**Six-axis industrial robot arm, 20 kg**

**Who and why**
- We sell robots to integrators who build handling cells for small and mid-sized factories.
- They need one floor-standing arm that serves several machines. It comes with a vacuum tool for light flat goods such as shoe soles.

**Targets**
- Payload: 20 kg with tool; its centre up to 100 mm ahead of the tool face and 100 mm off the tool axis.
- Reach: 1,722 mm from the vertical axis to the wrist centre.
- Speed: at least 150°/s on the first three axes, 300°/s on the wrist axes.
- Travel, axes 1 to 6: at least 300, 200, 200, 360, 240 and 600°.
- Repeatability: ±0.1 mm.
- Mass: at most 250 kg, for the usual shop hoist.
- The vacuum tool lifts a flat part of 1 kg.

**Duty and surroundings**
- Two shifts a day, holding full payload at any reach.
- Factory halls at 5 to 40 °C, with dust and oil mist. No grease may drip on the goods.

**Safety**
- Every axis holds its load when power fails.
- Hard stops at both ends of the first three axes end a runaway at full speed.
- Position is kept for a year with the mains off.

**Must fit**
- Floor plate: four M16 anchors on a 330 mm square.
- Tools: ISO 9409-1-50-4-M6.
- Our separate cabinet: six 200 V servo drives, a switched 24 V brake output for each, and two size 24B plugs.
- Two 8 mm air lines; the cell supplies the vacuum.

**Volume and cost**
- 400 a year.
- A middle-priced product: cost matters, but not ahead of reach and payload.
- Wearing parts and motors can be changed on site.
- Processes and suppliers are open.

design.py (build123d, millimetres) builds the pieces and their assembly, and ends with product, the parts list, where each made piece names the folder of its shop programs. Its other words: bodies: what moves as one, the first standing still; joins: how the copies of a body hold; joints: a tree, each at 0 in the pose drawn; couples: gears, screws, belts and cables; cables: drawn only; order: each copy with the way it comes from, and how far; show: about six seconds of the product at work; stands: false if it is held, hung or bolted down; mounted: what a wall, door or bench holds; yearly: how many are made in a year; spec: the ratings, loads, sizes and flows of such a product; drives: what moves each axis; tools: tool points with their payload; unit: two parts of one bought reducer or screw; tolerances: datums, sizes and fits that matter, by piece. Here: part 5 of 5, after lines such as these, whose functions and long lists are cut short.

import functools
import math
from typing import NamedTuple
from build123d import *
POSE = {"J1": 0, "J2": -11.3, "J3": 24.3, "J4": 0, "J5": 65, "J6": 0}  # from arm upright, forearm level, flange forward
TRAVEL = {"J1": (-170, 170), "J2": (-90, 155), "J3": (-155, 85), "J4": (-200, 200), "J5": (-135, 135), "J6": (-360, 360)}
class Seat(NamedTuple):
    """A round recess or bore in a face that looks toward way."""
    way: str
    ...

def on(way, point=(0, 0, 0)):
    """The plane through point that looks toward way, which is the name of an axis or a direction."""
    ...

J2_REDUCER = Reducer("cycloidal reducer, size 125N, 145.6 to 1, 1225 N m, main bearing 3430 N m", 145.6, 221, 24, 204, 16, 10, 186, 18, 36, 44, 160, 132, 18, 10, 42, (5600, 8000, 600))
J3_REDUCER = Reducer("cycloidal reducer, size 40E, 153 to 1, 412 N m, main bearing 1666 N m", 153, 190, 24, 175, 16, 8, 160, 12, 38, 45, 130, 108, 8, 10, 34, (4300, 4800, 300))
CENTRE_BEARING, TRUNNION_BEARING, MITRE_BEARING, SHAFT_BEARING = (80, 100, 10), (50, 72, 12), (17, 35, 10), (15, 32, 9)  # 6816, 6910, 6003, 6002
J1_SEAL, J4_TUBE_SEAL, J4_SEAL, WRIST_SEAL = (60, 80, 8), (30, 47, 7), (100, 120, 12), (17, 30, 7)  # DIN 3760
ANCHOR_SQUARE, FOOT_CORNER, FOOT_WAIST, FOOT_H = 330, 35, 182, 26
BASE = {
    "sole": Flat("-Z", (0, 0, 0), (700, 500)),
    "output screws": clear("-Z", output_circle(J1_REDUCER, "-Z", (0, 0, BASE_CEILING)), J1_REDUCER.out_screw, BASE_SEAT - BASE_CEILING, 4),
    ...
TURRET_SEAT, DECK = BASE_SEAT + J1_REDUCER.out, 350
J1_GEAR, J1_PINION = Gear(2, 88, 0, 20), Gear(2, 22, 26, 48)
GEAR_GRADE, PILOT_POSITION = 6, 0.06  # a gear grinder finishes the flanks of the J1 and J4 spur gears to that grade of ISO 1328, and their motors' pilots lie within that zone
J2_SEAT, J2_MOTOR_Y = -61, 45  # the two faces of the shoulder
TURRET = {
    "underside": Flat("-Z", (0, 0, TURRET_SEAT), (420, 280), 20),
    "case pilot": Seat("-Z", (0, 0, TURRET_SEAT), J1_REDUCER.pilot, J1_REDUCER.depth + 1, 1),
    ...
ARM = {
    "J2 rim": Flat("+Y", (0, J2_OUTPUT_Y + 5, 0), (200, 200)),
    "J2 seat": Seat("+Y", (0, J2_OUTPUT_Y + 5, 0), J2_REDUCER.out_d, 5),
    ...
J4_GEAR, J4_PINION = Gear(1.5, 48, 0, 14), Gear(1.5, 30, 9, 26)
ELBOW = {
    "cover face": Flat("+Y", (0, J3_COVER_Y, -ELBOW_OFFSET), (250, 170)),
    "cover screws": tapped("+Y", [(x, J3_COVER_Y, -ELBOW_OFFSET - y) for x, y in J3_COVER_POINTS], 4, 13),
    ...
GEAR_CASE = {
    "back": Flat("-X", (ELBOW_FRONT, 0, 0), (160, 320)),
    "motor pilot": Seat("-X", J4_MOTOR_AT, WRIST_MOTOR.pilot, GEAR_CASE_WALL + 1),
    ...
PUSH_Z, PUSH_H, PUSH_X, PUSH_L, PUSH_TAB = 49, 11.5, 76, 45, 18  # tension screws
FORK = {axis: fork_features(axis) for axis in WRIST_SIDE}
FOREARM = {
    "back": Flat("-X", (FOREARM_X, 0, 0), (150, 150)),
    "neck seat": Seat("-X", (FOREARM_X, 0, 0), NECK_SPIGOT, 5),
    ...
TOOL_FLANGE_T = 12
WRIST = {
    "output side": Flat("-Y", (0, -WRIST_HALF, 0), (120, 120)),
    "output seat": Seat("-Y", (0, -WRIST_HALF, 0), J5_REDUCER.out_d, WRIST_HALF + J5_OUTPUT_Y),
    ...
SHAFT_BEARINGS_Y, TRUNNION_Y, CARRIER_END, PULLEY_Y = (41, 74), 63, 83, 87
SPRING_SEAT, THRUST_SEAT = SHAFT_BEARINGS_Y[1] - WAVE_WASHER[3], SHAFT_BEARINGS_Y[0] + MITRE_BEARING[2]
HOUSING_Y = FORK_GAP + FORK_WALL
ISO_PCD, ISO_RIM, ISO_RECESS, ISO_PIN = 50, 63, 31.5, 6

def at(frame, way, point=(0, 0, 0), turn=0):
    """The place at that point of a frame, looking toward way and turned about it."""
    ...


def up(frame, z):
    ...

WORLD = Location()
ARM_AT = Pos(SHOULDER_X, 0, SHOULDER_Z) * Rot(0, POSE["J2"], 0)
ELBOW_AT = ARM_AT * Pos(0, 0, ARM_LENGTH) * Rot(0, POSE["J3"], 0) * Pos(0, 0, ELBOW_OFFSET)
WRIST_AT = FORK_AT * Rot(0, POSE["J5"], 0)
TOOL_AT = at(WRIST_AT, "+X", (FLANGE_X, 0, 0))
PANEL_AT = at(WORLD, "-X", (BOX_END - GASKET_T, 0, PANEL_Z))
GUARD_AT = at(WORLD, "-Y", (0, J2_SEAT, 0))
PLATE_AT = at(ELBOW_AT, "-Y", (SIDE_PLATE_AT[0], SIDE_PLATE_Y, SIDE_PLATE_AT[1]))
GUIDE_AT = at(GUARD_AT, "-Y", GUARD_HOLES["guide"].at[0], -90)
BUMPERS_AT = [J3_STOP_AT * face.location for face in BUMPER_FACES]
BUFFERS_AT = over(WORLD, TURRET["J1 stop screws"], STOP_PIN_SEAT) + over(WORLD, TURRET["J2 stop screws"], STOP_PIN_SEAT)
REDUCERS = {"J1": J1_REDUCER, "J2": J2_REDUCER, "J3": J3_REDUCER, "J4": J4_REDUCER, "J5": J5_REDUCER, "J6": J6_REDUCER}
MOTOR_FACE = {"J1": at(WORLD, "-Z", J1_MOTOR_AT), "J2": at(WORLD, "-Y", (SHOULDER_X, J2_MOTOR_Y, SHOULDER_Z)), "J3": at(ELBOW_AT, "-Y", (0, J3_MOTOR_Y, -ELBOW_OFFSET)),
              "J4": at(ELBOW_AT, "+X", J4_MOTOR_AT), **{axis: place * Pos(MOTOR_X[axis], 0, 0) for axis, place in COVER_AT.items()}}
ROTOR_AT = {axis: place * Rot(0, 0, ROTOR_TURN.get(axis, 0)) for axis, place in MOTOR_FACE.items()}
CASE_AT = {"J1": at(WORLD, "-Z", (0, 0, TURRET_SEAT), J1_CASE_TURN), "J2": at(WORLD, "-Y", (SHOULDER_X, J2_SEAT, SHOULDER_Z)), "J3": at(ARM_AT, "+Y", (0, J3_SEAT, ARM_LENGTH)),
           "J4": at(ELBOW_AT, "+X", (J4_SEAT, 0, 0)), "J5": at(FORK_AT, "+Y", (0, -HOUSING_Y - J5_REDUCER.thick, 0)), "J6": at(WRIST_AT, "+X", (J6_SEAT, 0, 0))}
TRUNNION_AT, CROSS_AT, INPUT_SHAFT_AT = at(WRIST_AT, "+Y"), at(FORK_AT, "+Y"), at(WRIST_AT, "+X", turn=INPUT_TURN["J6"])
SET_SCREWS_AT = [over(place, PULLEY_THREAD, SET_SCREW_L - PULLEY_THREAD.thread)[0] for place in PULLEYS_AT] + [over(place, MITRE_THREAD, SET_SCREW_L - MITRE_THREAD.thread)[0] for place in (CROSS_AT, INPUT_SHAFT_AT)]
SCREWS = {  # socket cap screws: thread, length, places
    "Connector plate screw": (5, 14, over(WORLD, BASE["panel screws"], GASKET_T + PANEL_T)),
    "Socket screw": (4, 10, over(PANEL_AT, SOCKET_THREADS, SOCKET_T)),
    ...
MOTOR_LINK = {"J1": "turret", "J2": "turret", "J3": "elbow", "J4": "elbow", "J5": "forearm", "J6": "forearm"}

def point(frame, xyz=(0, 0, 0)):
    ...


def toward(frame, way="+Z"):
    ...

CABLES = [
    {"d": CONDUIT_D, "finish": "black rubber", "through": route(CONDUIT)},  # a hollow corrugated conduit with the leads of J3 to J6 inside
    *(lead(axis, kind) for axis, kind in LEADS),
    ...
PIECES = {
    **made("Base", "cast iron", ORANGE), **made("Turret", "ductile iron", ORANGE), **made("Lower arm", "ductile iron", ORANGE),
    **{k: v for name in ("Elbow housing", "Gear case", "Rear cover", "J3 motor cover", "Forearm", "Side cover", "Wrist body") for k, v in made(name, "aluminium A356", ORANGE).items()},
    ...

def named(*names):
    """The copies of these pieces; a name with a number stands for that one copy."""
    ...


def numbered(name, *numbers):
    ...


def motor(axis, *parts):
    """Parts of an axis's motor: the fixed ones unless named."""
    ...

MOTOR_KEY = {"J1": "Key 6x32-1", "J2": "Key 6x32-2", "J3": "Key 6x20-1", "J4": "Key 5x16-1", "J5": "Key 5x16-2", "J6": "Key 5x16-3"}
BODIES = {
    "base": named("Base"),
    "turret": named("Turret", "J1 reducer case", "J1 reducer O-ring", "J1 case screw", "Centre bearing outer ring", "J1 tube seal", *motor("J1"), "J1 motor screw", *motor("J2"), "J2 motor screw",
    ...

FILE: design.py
ON_ROTOR = {"J1": ("J1 pinion", "J1 pinion washer", "J1 pinion screw, thread lock"), "J2": ("J2 reducer input", "J2 draw screw, thread lock"), "J3": ("J3 reducer input", "J3 draw screw, thread lock"),
            "J4": ("J4 pinion", "J4 pinion washer", "J4 pinion screw, thread lock"), "J5": ("Pulley-1", "Set screw, thread lock-1"), "J6": ("Pulley-2", "Set screw, thread lock-2")}
BODIES |= {f"{axis} rotor": named(*motor(axis, "rotor"), MOTOR_KEY[axis], *parts) for axis, parts in ON_ROTOR.items()}

LINKS = ("base", "turret", "lower arm", "elbow", "forearm", "wrist", "flange")
AXIS_AT = {"J1": Pos(0, 0, TURRET_SEAT), "J2": at(ARM_AT, "+Y", (0, J2_SEAT, 0)), "J3": CASE_AT["J3"], "J4": CASE_AT["J4"], "J5": CROSS_AT, "J6": CASE_AT["J6"]}
INPUT_LINK = {"J1": "turret", "J4": "elbow", "J5": "forearm", "J6": "wrist"}
# Turns of a reducer's input, on the link that carries its motor, for one turn of the joint. A cycloidal unit's output goes with its input and a strain
# wave unit's against it; the J1 motor rides on the case, which is the moving side, and the J3 motor on the output.
INPUT_TURNS = {axis: -unit.ratio for axis, unit in REDUCERS.items()} | {"J2": J2_REDUCER.ratio, "J3": J3_REDUCER.ratio - 1}
SPUR = {"J1": J1_GEAR.teeth / J1_PINION.teeth, "J4": J4_GEAR.teeth / J4_PINION.teeth}
RATINGS = {"J1": (750, 2200, 170), "J2": (1100, 3000, 165), "J3": (385, 1029, 170), "J4": (71, 210, 360), "J5": (63, 137, 360), "J6": (25, 56, 550)}  # N m rated and peak, degrees a second


def hinge(name, on_body, moves, place, along=None, **more):
    return {"name": name, "type": "hinge", "on": on_body, "moves": moves, "at": point(place), "axis": toward(along or place), **more}


def put(frame, way, travel, *names):
    return {"put": named(*names), "from": toward(frame, way), "travel": travel}


def screw(name, travel=150, *numbers):
    """Screws of one set go in along their axis."""
    return put(SCREWS[name][2][numbers[0] - 1 if numbers else 0], "+Z", travel, *(numbered(name, *numbers) or [name]))


def slide(copy, frame, *moves):
    """A way in of several straight moves (way, length), from the copy's place outward."""
    return {"put": [copy], "path": [[length * v for v in toward(frame, way)] for way, length in moves]}


def group(name, first, *steps):
    return {"group": name, "steps": [{"put": named(*first)}, *steps]}


def stretched(name):
    """A ring that is opened over its seat."""
    return {"put": named(name), "in_place": "opened"}


def reducer_parts(axis):
    return [f"{axis} reducer {part}" for part in ("case", "output", "input")[:3 if REDUCERS[axis].hollow else 2]]


def motor_group(axis, *steps):
    """A motor with its key, on the bench."""
    return group(f"{axis} motor", motor(axis) + motor(axis, "rotor"), put(ROTOR_AT[axis], "+X", 80, MOTOR_KEY[axis]), *steps)


def set_screw(k):
    return put(SET_SCREWS_AT[k - 1], "+Z", 60, f"Set screw, thread lock-{k}")


def stop_pin(k):
    """The steps that fit one stop pin with its sleeve."""
    place = BUFFERS_AT[k - 1]
    return [group(f"stop {k}", [f"Stop pin-{k}"], put(place, "-Z", 90, f"Buffer-{k}")), put(place, "+Z", 160, f"@stop {k}"), screw("Buffer screw", 200, k)]


def belt_drive(axis, k):
    """The steps that fit and tension one wrist drive."""
    face = MOTOR_FACE[axis]
    return [motor_group(axis, put(face, "+Z", 60, f"Motor plate-{k}"), screw(f"{axis} motor screw"), put(face, "+Z", 60, *numbered("Motor nut", *range(4 * k - 3, 4 * k + 1))), put(face, "+Z", 60, f"Pulley-{k}"), set_screw(k)),
            put(face, "+Z", 220, f"@{axis} motor"), screw(f"{axis} plate screw"),
            put(face, "+Z", 80, f"Tension bracket-{k}"), screw(f"{axis} bracket screw"), {"put": named(f"{axis} belt"), "in_place": "wound"},  # an endless belt: laid into the motor's pulley, and slid onto the driven one while slack
            group(f"{axis} tensioner", [f"Tension screw-{k}"], put(face, "-X", 60, f"Lock nut-{k}")), slide(f"@{axis} tensioner", face, ("+X", PUSH_L), ("+Z", 80))]


ORDER = [
    {"put": named("Base")}, screw("Earth screw"), *(put(WORLD, "-Z", 180, name) for name in ("Earth washer", "Earth terminal", "Earth nut")),
    put(WORLD, "-Z", 200, "Harness clamp"), screw("Clamp screw", 200, 4), put(WORLD, "+Z", 60, "J1 stop dowel"), put(WORLD, "+Z", 60, "J1 stop"), screw("J1 stop screw"),
    put(WORLD, "+Z", 40, "J1 drain O-ring"), put(WORLD, "+Y", 140, "Grease plug-10"),
    group("J1 tube", ["J1 guide tube"], stretched("J1 tube O-ring")), put(WORLD, "+Z", 100, "@J1 tube"), screw("J1 tube screw", 200),
    group("J1 reducer", reducer_parts("J1"), stretched("J1 reducer O-ring"), put(WORLD, "+Z", 60, "J1 centre gear"), screw("J1 gear screw, thread lock"), put(WORLD, "+Z", 40, "Centre bearing inner ring", "Centre bearing outer ring")),
    group("turret", ["Turret"], put(WORLD, "-Z", 120, "J1 tube seal"), put(WORLD, "-Z", 120, "@J1 reducer"), screw("J1 case screw"), *stop_pin(1)),
    put(WORLD, "+Z", 200, "@turret"), screw("J1 output screw", 240), put(WORLD, "+Z", 40, "J1 tube bush"),
    motor_group("J1", put(ROTOR_AT["J1"], "+Z", 80, "J1 pinion"), put(ROTOR_AT["J1"], "+Z", 40, "J1 pinion washer"), screw("J1 pinion screw, thread lock"), put(ROTOR_AT["J1"], "+Z", 100, "Large motor O-ring-1")),
    put(WORLD, "+Z", 360, "@J1 motor"), screw("J1 motor screw", 300), put(WORLD, "+Z", 300, *numbered("Grease plug", 1, 2)),
    group("J2 reducer", reducer_parts("J2"), stretched("J2 reducer O-ring")), put(WORLD, "-Y", 200, "@J2 reducer"), screw("J2 case screw", 200),
    motor_group("J2", put(ROTOR_AT["J2"], "+Z", 80, "J2 reducer input"), screw("J2 draw screw, thread lock"), put(ROTOR_AT["J2"], "+Z", 180, "Large motor O-ring-2")),
    put(WORLD, "+Y", 320, "@J2 motor"), screw("J2 motor screw", 300), put(WORLD, "+Y", 300, *numbered("Grease plug", 3, 4)),
    *stop_pin(2), *stop_pin(3),
    group("guard", ["Harness guard"], put(GUARD_AT, "+Z", 150, "Rating plate"), screw("Rating plate screw"), put(GUIDE_AT, "+Z", 40, "Conduit guide"), screw("Guide screw", 80), put(GUIDE_AT, "-Z", 20, "Clamp nut"),
          put(WORLD, "+Y", 40, "Clamp spacer", "Lead clamp spacer"), screw("Spacer screw"), put(WORLD, "+Y", 40, "Conduit clamp-1", "Lead clamp"), screw("Clamp screw", 80, 1, 5)),
    put(WORLD, "-Y", 160, "@guard"), screw("Guard screw", 160),
    group("lower arm", ["Lower arm"], put(WORLD, "+Y", 40, "Output O-ring-1")), put(WORLD, "-Y", 120, "@lower arm"), screw("J2 output screw"), put(WORLD, "-Y", 100, *numbered("Grease plug", 5, 6, 7, 11)),
    group("J3 reducer", reducer_parts("J3"), stretched("J3 reducer O-ring")), put(WORLD, "+Y", 100, "@J3 reducer"), screw("J3 case screw"),
    group("J3 stop", ["J3 stop"], *(put(place, "+Z", 20, copy) for place, copy in zip(BUMPERS_AT, named("Stop pad", "Bumper")))), put(WORLD, "+Y", 100, "@J3 stop"), screw("J3 stop screw"),
    group("elbow", ["Elbow housing"], put(WORLD, "-Y", 40, "Output O-ring-2"), put(ELBOW_AT, "-X", 40, "Grease plug-12"), put(WORLD, "+Y", 140, "J3 output washer")), put(WORLD, "+Y", 100, "@elbow"), screw("J3 output screw, thread lock", 200),
    motor_group("J3", put(ROTOR_AT["J3"], "+Z", 60, "J3 reducer input"), screw("J3 draw screw, thread lock"), put(ROTOR_AT["J3"], "+Z", 120, "J3 motor O-ring")),
    put(WORLD, "+Y", 240, "@J3 motor"), screw("J3 motor screw", 220), put(ELBOW_AT, "+X", 40, *numbered("Dowel", 1, 2)),
    group("J4 reducer", reducer_parts("J4"), stretched("J4 reducer O-ring"), put(ELBOW_AT, "-X", 40, "J4 centre gear"), screw("J4 gear screw, thread lock")),
    group("J4 hub", ["J4 output hub"], put(ELBOW_AT, "+X", 160, "J4 guide tube"), put(ELBOW_AT, "-X", 130, "J4 hub O-ring")), group("nose", ["Nose cap"], put(ELBOW_AT, "+X", 40, "J4 hub seal")),
    motor_group("J4", put(ELBOW_AT, "+X", 60, "J4 pinion"), put(ELBOW_AT, "+X", 40, "J4 pinion washer"), screw("J4 pinion screw, thread lock"), put(ELBOW_AT, "+X", 60, "J4 motor O-ring")),
    group("J4 drive", ["Gear case"], put(ELBOW_AT, "-X", 40, "J4 tube seal"), put(ELBOW_AT, "+X", 100, "@J4 reducer"), put(ELBOW_AT, "+X", 160, "@J4 hub"), screw("J4 output screw"), put(ELBOW_AT, "+X", 80, "@nose"),
          screw("Nose cap screw"), put(ELBOW_AT, "-X", 40, "J4 tube bush"), put(ELBOW_AT, "-X", 80, "@J4 motor"), screw("J4 motor screw, thread sealant", 180), put(WORLD, "-Y", 60, "Grease plug-8"), put(WORLD, "+Y", 60, "Grease plug-9")),
    put(ELBOW_AT, "+X", 180, "@J4 drive"), screw("Gear case screw", 180), put(ELBOW_AT, "+X", 40, "Dowel-4"),
    group("forearm", ["Neck"], put(ELBOW_AT, "+X", 40, "Dowel-5"), put(ELBOW_AT, "+X", 60, "Forearm"), screw("Forearm screw")), put(ELBOW_AT, "+X", 60, "@forearm"), screw("Neck screw", 600),
    put(WORLD, "-Y", 80, "Gauge dowel"), put(WORLD, "-Y", 80, "Zero gauge"), screw("Gauge screw"),
    # The harness comes finished and tested, with its leads gripped in the gland on the side plate. Its motor plugs go into the elbow, those of the wrist on through the J4 tube, one at a time.
    # Its crimped contacts go down the lower arm and the J1 tube, once round the base, and latch into the sockets. The earlier clamps are shut on it here
    group("side plate", ["Side plate"], put(PLATE_AT, "+Z", 40, "Lead gland"), put(PLATE_AT, "-Z", 40, "Gland nut"), put(PLATE_AT, "+Z", 40, "Gland insert"), put(PLATE_AT, "+Z", 40, "Conduit gland")),
    put(WORLD, "-Y", 180, "@side plate"), screw("Side plate screw, thread lock", 180),
    put(WORLD, "-Y", 100, *numbered("Conduit clamp", 2, 3)), screw("Clamp screw", 150, 2, 3), slide("Neck grommet-1", ELBOW_AT, ("+X", 90), ("-Y", 140)), put(ELBOW_AT, "+X", 260, "Fork plug"),
    group("wrist", ["Wrist body"], put(WORLD, "-Y", 20, "J5 inner O-ring", "J5 outer O-ring"), put(WRIST_AT, "+Z", 30, "Grease plug-13"), put(WRIST_AT, "-Z", 30, "Grease plug-14")),
    put(ELBOW_AT, "+X", 200, "@wrist"), put(WORLD, "-Y", 80, *reducer_parts("J5")), screw("J5 case screw"), screw("J5 output screw", 180), put(WORLD, "-Y", 40, "J5 pulley"), screw("J5 pulley screw, thread lock"),
    group("trunnion", ["Wrist trunnion"], put(WORLD, "-Y", 40, "Cross shaft seal"), stretched("Trunnion O-ring"), put(WORLD, "+Y", 40, "Trunnion bearing inner ring", "Trunnion bearing outer ring"), put(WORLD, "+Y", 40, "Trunnion circlip")),
    group("cross shaft", ["J6 cross shaft"], put(WORLD, "-Y", 40, "Shim-1"), put(CROSS_AT, "+X", 40, "Key 4x10-1"), put(WORLD, "-Y", 40, "Mitre gear-1"), set_screw(4), put(WORLD, "+Y", 90, "Mitre bearing inner ring", "Mitre bearing outer ring"),
          put(WORLD, "+Y", 90, "@trunnion"), put(WORLD, "+Y", 60, "Wave washer"), put(WORLD, "+Y", 60, "Shaft bearing inner ring", "Shaft bearing outer ring"), put(WORLD, "+Y", 50, "Shaft circlip")),
    put(WORLD, "+Y", 120, "@cross shaft"), screw("Trunnion screw"), put(WORLD, "+Y", 80, "Bearing housing"), screw("Housing screw"),
    put(CROSS_AT, "+X", 120, "Key 5x16-4"), put(WORLD, "+Y", 60, "J6 pulley-1"), {"put": ["Set screw, thread lock-3"], "from": toward(SET_SCREWS_AT[2]), "travel": 120},
    group("J6 reducer", reducer_parts("J6"), stretched("J6 reducer O-ring"), put(WRIST_AT, "-X", 40, "J6 input shaft"), screw("Input shaft screw, thread lock"),
          put(WRIST_AT, "-X", 40, "Shim-2"), put(INPUT_SHAFT_AT, "+X", 80, "Key 4x10-2"), put(WRIST_AT, "-X", 40, "Mitre gear-2"), set_screw(5)),
    put(WRIST_AT, "+X", 120, "@J6 reducer"), screw("J6 case screw"), put(TOOL_AT, "+Z", 40, "Tool flange"), screw("J6 output screw"), put(TOOL_AT, "+Z", 40, "Dowel-3"),
    *belt_drive("J5", 1), *belt_drive("J6", 2),
    group("connector plate", ["Connector plate"], put(PANEL_AT, "+Z", 60, "Power socket", "Signal socket"), screw("Socket screw"), put(PANEL_AT, "+Z", 60, "Air union"), put(PANEL_AT, "-Z", 60, "Union nut")),
    put(PANEL_AT, "+Z", 40, "Connector plate gasket"), put(PANEL_AT, "+Z", 80, "@connector plate"), screw("Connector plate screw"),
    group("battery lid", ["Battery lid"], put(WORLD, "+Z", 30, "Standoff"), put(WORLD, "-Z", 30, "Battery board"), screw("Board screw")),
    put(WORLD, "+Z", 100, "Battery lid gasket"), put(WORLD, "+Z", 100, "@battery lid"), screw("Battery lid screw"),
    # The gear cases are filled through their plugs. The covers, like the side plate, go on over a bead of liquid gasket
    put(ELBOW_AT, "+Z", 80, "Top cover"), screw("Top cover screw"), put(WORLD, "+Y", 120, "J3 motor cover"), screw("J3 cover screw"), put(ELBOW_AT, "-X", 120, "Rear cover"), screw("Rear cover screw"), screw("Blanking screw"),
    put(WORLD, "-Y", 80, "Side cover-1"), screw("J5 cover screw"), put(WORLD, "+Y", 80, "Side cover-2"), screw("J6 cover screw"),
    group("tool post", ["Tool post"], put(TOOL_AT, "-Z", 40, "Tool adapter"), screw("Post screw")), put(TOOL_AT, "+Z", 40, "@tool post"), screw("Adapter screw", 220),
    group("tool head", ["Tool head"], put(TOOL_AT, "-Z", 40, "Push-in fitting"), put(TOOL_AT, "+Z", 40, "Tool plate"), put(TOOL_AT, "+Z", 40, "Suction cup")), put(TOOL_AT, "+Z", 40, "@tool head"), screw("Tool plate screw"),
    *({"put": named(name), "in_place": "tied"} for name in ("Arm cable tie", "Forearm cable tie", "Conduit cable tie", "Loop cable tie", "Hose tie")),
]


def bored(*seats, placed=()):
    """Seats that are held to H7; the first, with the face round it, is the datum. The placed ones set a gear's centre distance."""
    wall = lambda seat: point(on(seat.way, seat.at).location, (seat.d / 2, 0, -min(seat.depth / 2, 4)))
    return {"general": "ISO 2768-mK", "datums": [point(on(seats[0].way, seats[0].at).location, (0, seats[0].d / 2 + 2, 0)), wall(seats[0])],
            "features": [{"at": wall(seat), "size": "H7"} for seat in seats] + [{"at": wall(seat), "size": "H7", "position": PILOT_POSITION} for seat in placed]}


TOLERANCES = {
    "Base": bored(BASE["reducer seat"]),
    "Turret": bored(*(TURRET[name] for name in ("case pilot", "J2 pilot", "J2 motor pilot")), placed=[TURRET["bearing seat"], TURRET["J1 motor pilot"]]),
    "Lower arm": bored(ARM["J2 seat"], ARM["J3 pilot"]),
    "Elbow housing": bored(ELBOW["hub seat"], ELBOW["motor pilot"]),
    "Gear case": bored(GEAR_CASE["unit pilot"], placed=[GEAR_CASE["motor pilot"]]),
    "Forearm": bored(FORK["J5"]["bore"], FOREARM["neck seat"]),
    "Wrist body": bored(WRIST["output seat"], WRIST["carrier seat"], WRIST["unit pilot"]),
    "Wrist trunnion": bored(Seat("-Z", (0, 0, SHAFT_BEARINGS_Y[0]), *MITRE_BEARING[1:]), Seat("-Z", (0, 0, THRUST_SEAT), *WRIST_SEAL[1:]), Seat("+Z", (0, 0, CARRIER_END), *SHAFT_BEARING[1:])),
    "Bearing housing": bored(Seat("-Z", (0, 0, HOUSING_Y + 2), *TRUNNION_BEARING[1:])),
    "Tool flange": {"general": "ISO 2768-mK", "datums": [[ISO_RIM / 2 - 2, 0, TOOL_FLANGE_T], [ISO_RECESS / 2, 0, TOOL_FLANGE_T - 3]],
                    "features": [{"at": [ISO_RECESS / 2, 0, TOOL_FLANGE_T - 3], "size": "H7"}, {"at": [ISO_PCD / 2, 0, TOOL_FLANGE_T - 3], "size": "H7", "position": 0.04}]},
    "together": [["Gear case", "Zero gauge"]],
}

product = {
    "name": "Six-axis industrial robot arm, 20 kg",
    "yearly": 400,
    "pieces": PIECES,
    "bodies": BODIES,
    "joins": [[a, b, "press"] for a, b in [  # dowels, stand-offs and seals bring their own oversize and are drawn at nominal size
        *((copy, "Battery lid-1") for copy in named("Standoff")), ("J1 tube seal-1", "Turret-1"), ("Centre bearing inner ring-1", "J1 centre gear-1"),
        ("Dowel-1", "Elbow housing-1"), ("Dowel-2", "Elbow housing-1"), ("Dowel-3", "Tool flange-1"), ("J4 tube seal-1", "Gear case-1"), ("J4 hub seal-1", "Nose cap-1"), ("J4 guide tube-1", "J4 output hub-1"),
        ("Trunnion bearing inner ring-1", "Wrist trunnion-1"), ("Dowel-4", "J4 output hub-1"), ("Dowel-5", "Neck-1"), ("J1 tube bush-1", "J1 guide tube-1"),
        ("Mitre bearing inner ring-1", "J6 cross shaft-1"), ("Shaft bearing inner ring-1", "J6 cross shaft-1"), ("Cross shaft seal-1", "Wrist trunnion-1"), *((copy, "Gear case-1") for copy in named("Gauge dowel")),
        ("Gland insert-1", "Lead gland-1"), ("Neck grommet-1", "Forearm-1"), ("Fork plug-1", "Forearm-1")]]
    + [["J4 tube bush-1", "J4 guide tube-1", "snap"], ["Arm cable tie-1", "Lower arm-1", "tie"], ["Forearm cable tie-1", "Forearm-1", "tie"]],
    "joints": [
        *(hinge(axis, LINKS[k], LINKS[k + 1], AXIS_AT[axis], range=[round(end - POSE[axis], 1) for end in TRAVEL[axis]]) for k, axis in enumerate(TRAVEL)),
        *(hinge(f"{axis} input", link, f"{axis} input", CASE_AT[axis], AXIS_AT[axis]) for axis, link in INPUT_LINK.items()),
        hinge("J6 cross shaft", "wrist", "J6 cross shaft", up(CROSS_AT, TRUNNION_Y)),
        *(hinge(f"{axis} rotor", link, f"{axis} rotor", MOTOR_FACE[axis], AXIS_AT["J5" if axis == "J6" else axis]) for axis, link in MOTOR_LINK.items()),
    ],
    "couples": [
        *({"follows": f"{axis} {'input' if unit.hollow else 'rotor'}", "drive": axis, "ratio": INPUT_TURNS[axis], "between": named(f"{axis} reducer input", f"{axis} reducer output"), "unit": True} for axis, unit in REDUCERS.items()),
        *({"follows": f"{axis} rotor", "drive": f"{axis} input", "ratio": -ratio, "between": named(f"{axis} pinion", f"{axis} centre gear")} for axis, ratio in SPUR.items()),
        {"follows": "J5 rotor", "drive": "J5 input", "between": ["Pulley-1", "J5 pulley-1"], "belt": "J5 belt-1"},
        {"follows": "J6 cross shaft", "drive": "J6 input", "ratio": -1, "between": ["Mitre gear-1", "Mitre gear-2"]},
        {"follows": "J6 rotor", "drive": "J6 cross shaft", "between": ["Pulley-2", "J6 pulley-1"], "belt": "J6 belt-1"},  # the motor also turns one to one with J5, which the controller makes up for
    ],
    "drives": [{"joint": axis, "by": motor(axis, "stator", "rotor"), "rated": rated, "peak": peak, "speed": speed, "brake": True, **({"with": "J5"} if axis == "J6" else {})} for axis, (rated, peak, speed) in RATINGS.items()],
    "tools": [{"on": "Tool flange-1", "at": point(TOOL_AT), "payload_kg": 20}],
    # Supply, all from the cabinet through the two sockets at the back of the base:
    #   motor rail: 3 x 200 V from six servo drives; power socket. Rated and peak current, contacts, and cores (90 C):
    #     J1 13 and 38 A, 40 A, 4 mm2; J2 19 and 57 A, 70 A, 4 mm2; J3 6 and 19 A, 40 A, 1.5 mm2; J4 to J6 3 and 8 A, 10 A, 0.5 mm2
    #   brake rail: 24 V, 4 A, one switched output a brake; the stop circuit cuts this rail and the drives; power socket
    #   encoder rail: 5 V, 0.15 A from each drive's encoder input; signal socket
    #   backup rail: 3.6 V, 0.3 mA from the two lithium cells of the battery board, through the battery lead to the signal socket
    # Each motor and its brake: drive 1 to 6 and brake output 1 to 6, by its power lead (three phases, earth, brake pair). All leads are robot torsion cable.
    # Each encoder and thermal protector: the inputs of its drive, by its shielded encoder lead (data, 5 V, backup and protector pairs). The earth lead, 4 mm2, joins the power socket to the earth screw in the base.
    # The whole harness is held in the base's clamp. Over the J1 tube one clamp holds the leads of J1 and J2, and another the conduit, which is held again at both ends of the lower arm and in the elbow's gland.
    # The insert in that gland grips all eight leads, and the neck's grommet those of the wrist again. The guide on the turret's shelf lets J2 draw on the rear loop.
    "cables": CABLES,
    "order": ORDER,
    "show": [
        {"move": {"J2": 42, "J3": -20, "J5": -10}, "seconds": 1.2},
        {"move": {"J2": 15, "J3": -22, "J5": 19}, "seconds": 0.8},
        {"move": {"J1": 80, "J2": 8, "J3": -45, "J4": 90, "J5": -20, "J6": 180}, "seconds": 1.4},
        {"move": {"J1": 110, "J2": 48, "J3": -24, "J4": 0, "J5": -12, "J6": 360}, "seconds": 1.4},
        {"move": {"J1": 0, "J2": 0, "J3": 0, "J5": 0, "J6": 0}, "seconds": 1.6},
    ],
    "spec": {"grams": 221500, "mates": [["Tool flange-1", f"PCD {ISO_PCD}"], ["Base-1", f"holes {ANCHOR_SQUARE}"]]},
    "tolerances": TOLERANCES,
    "stands": False,
    "mounted": ["Base-1"],
}
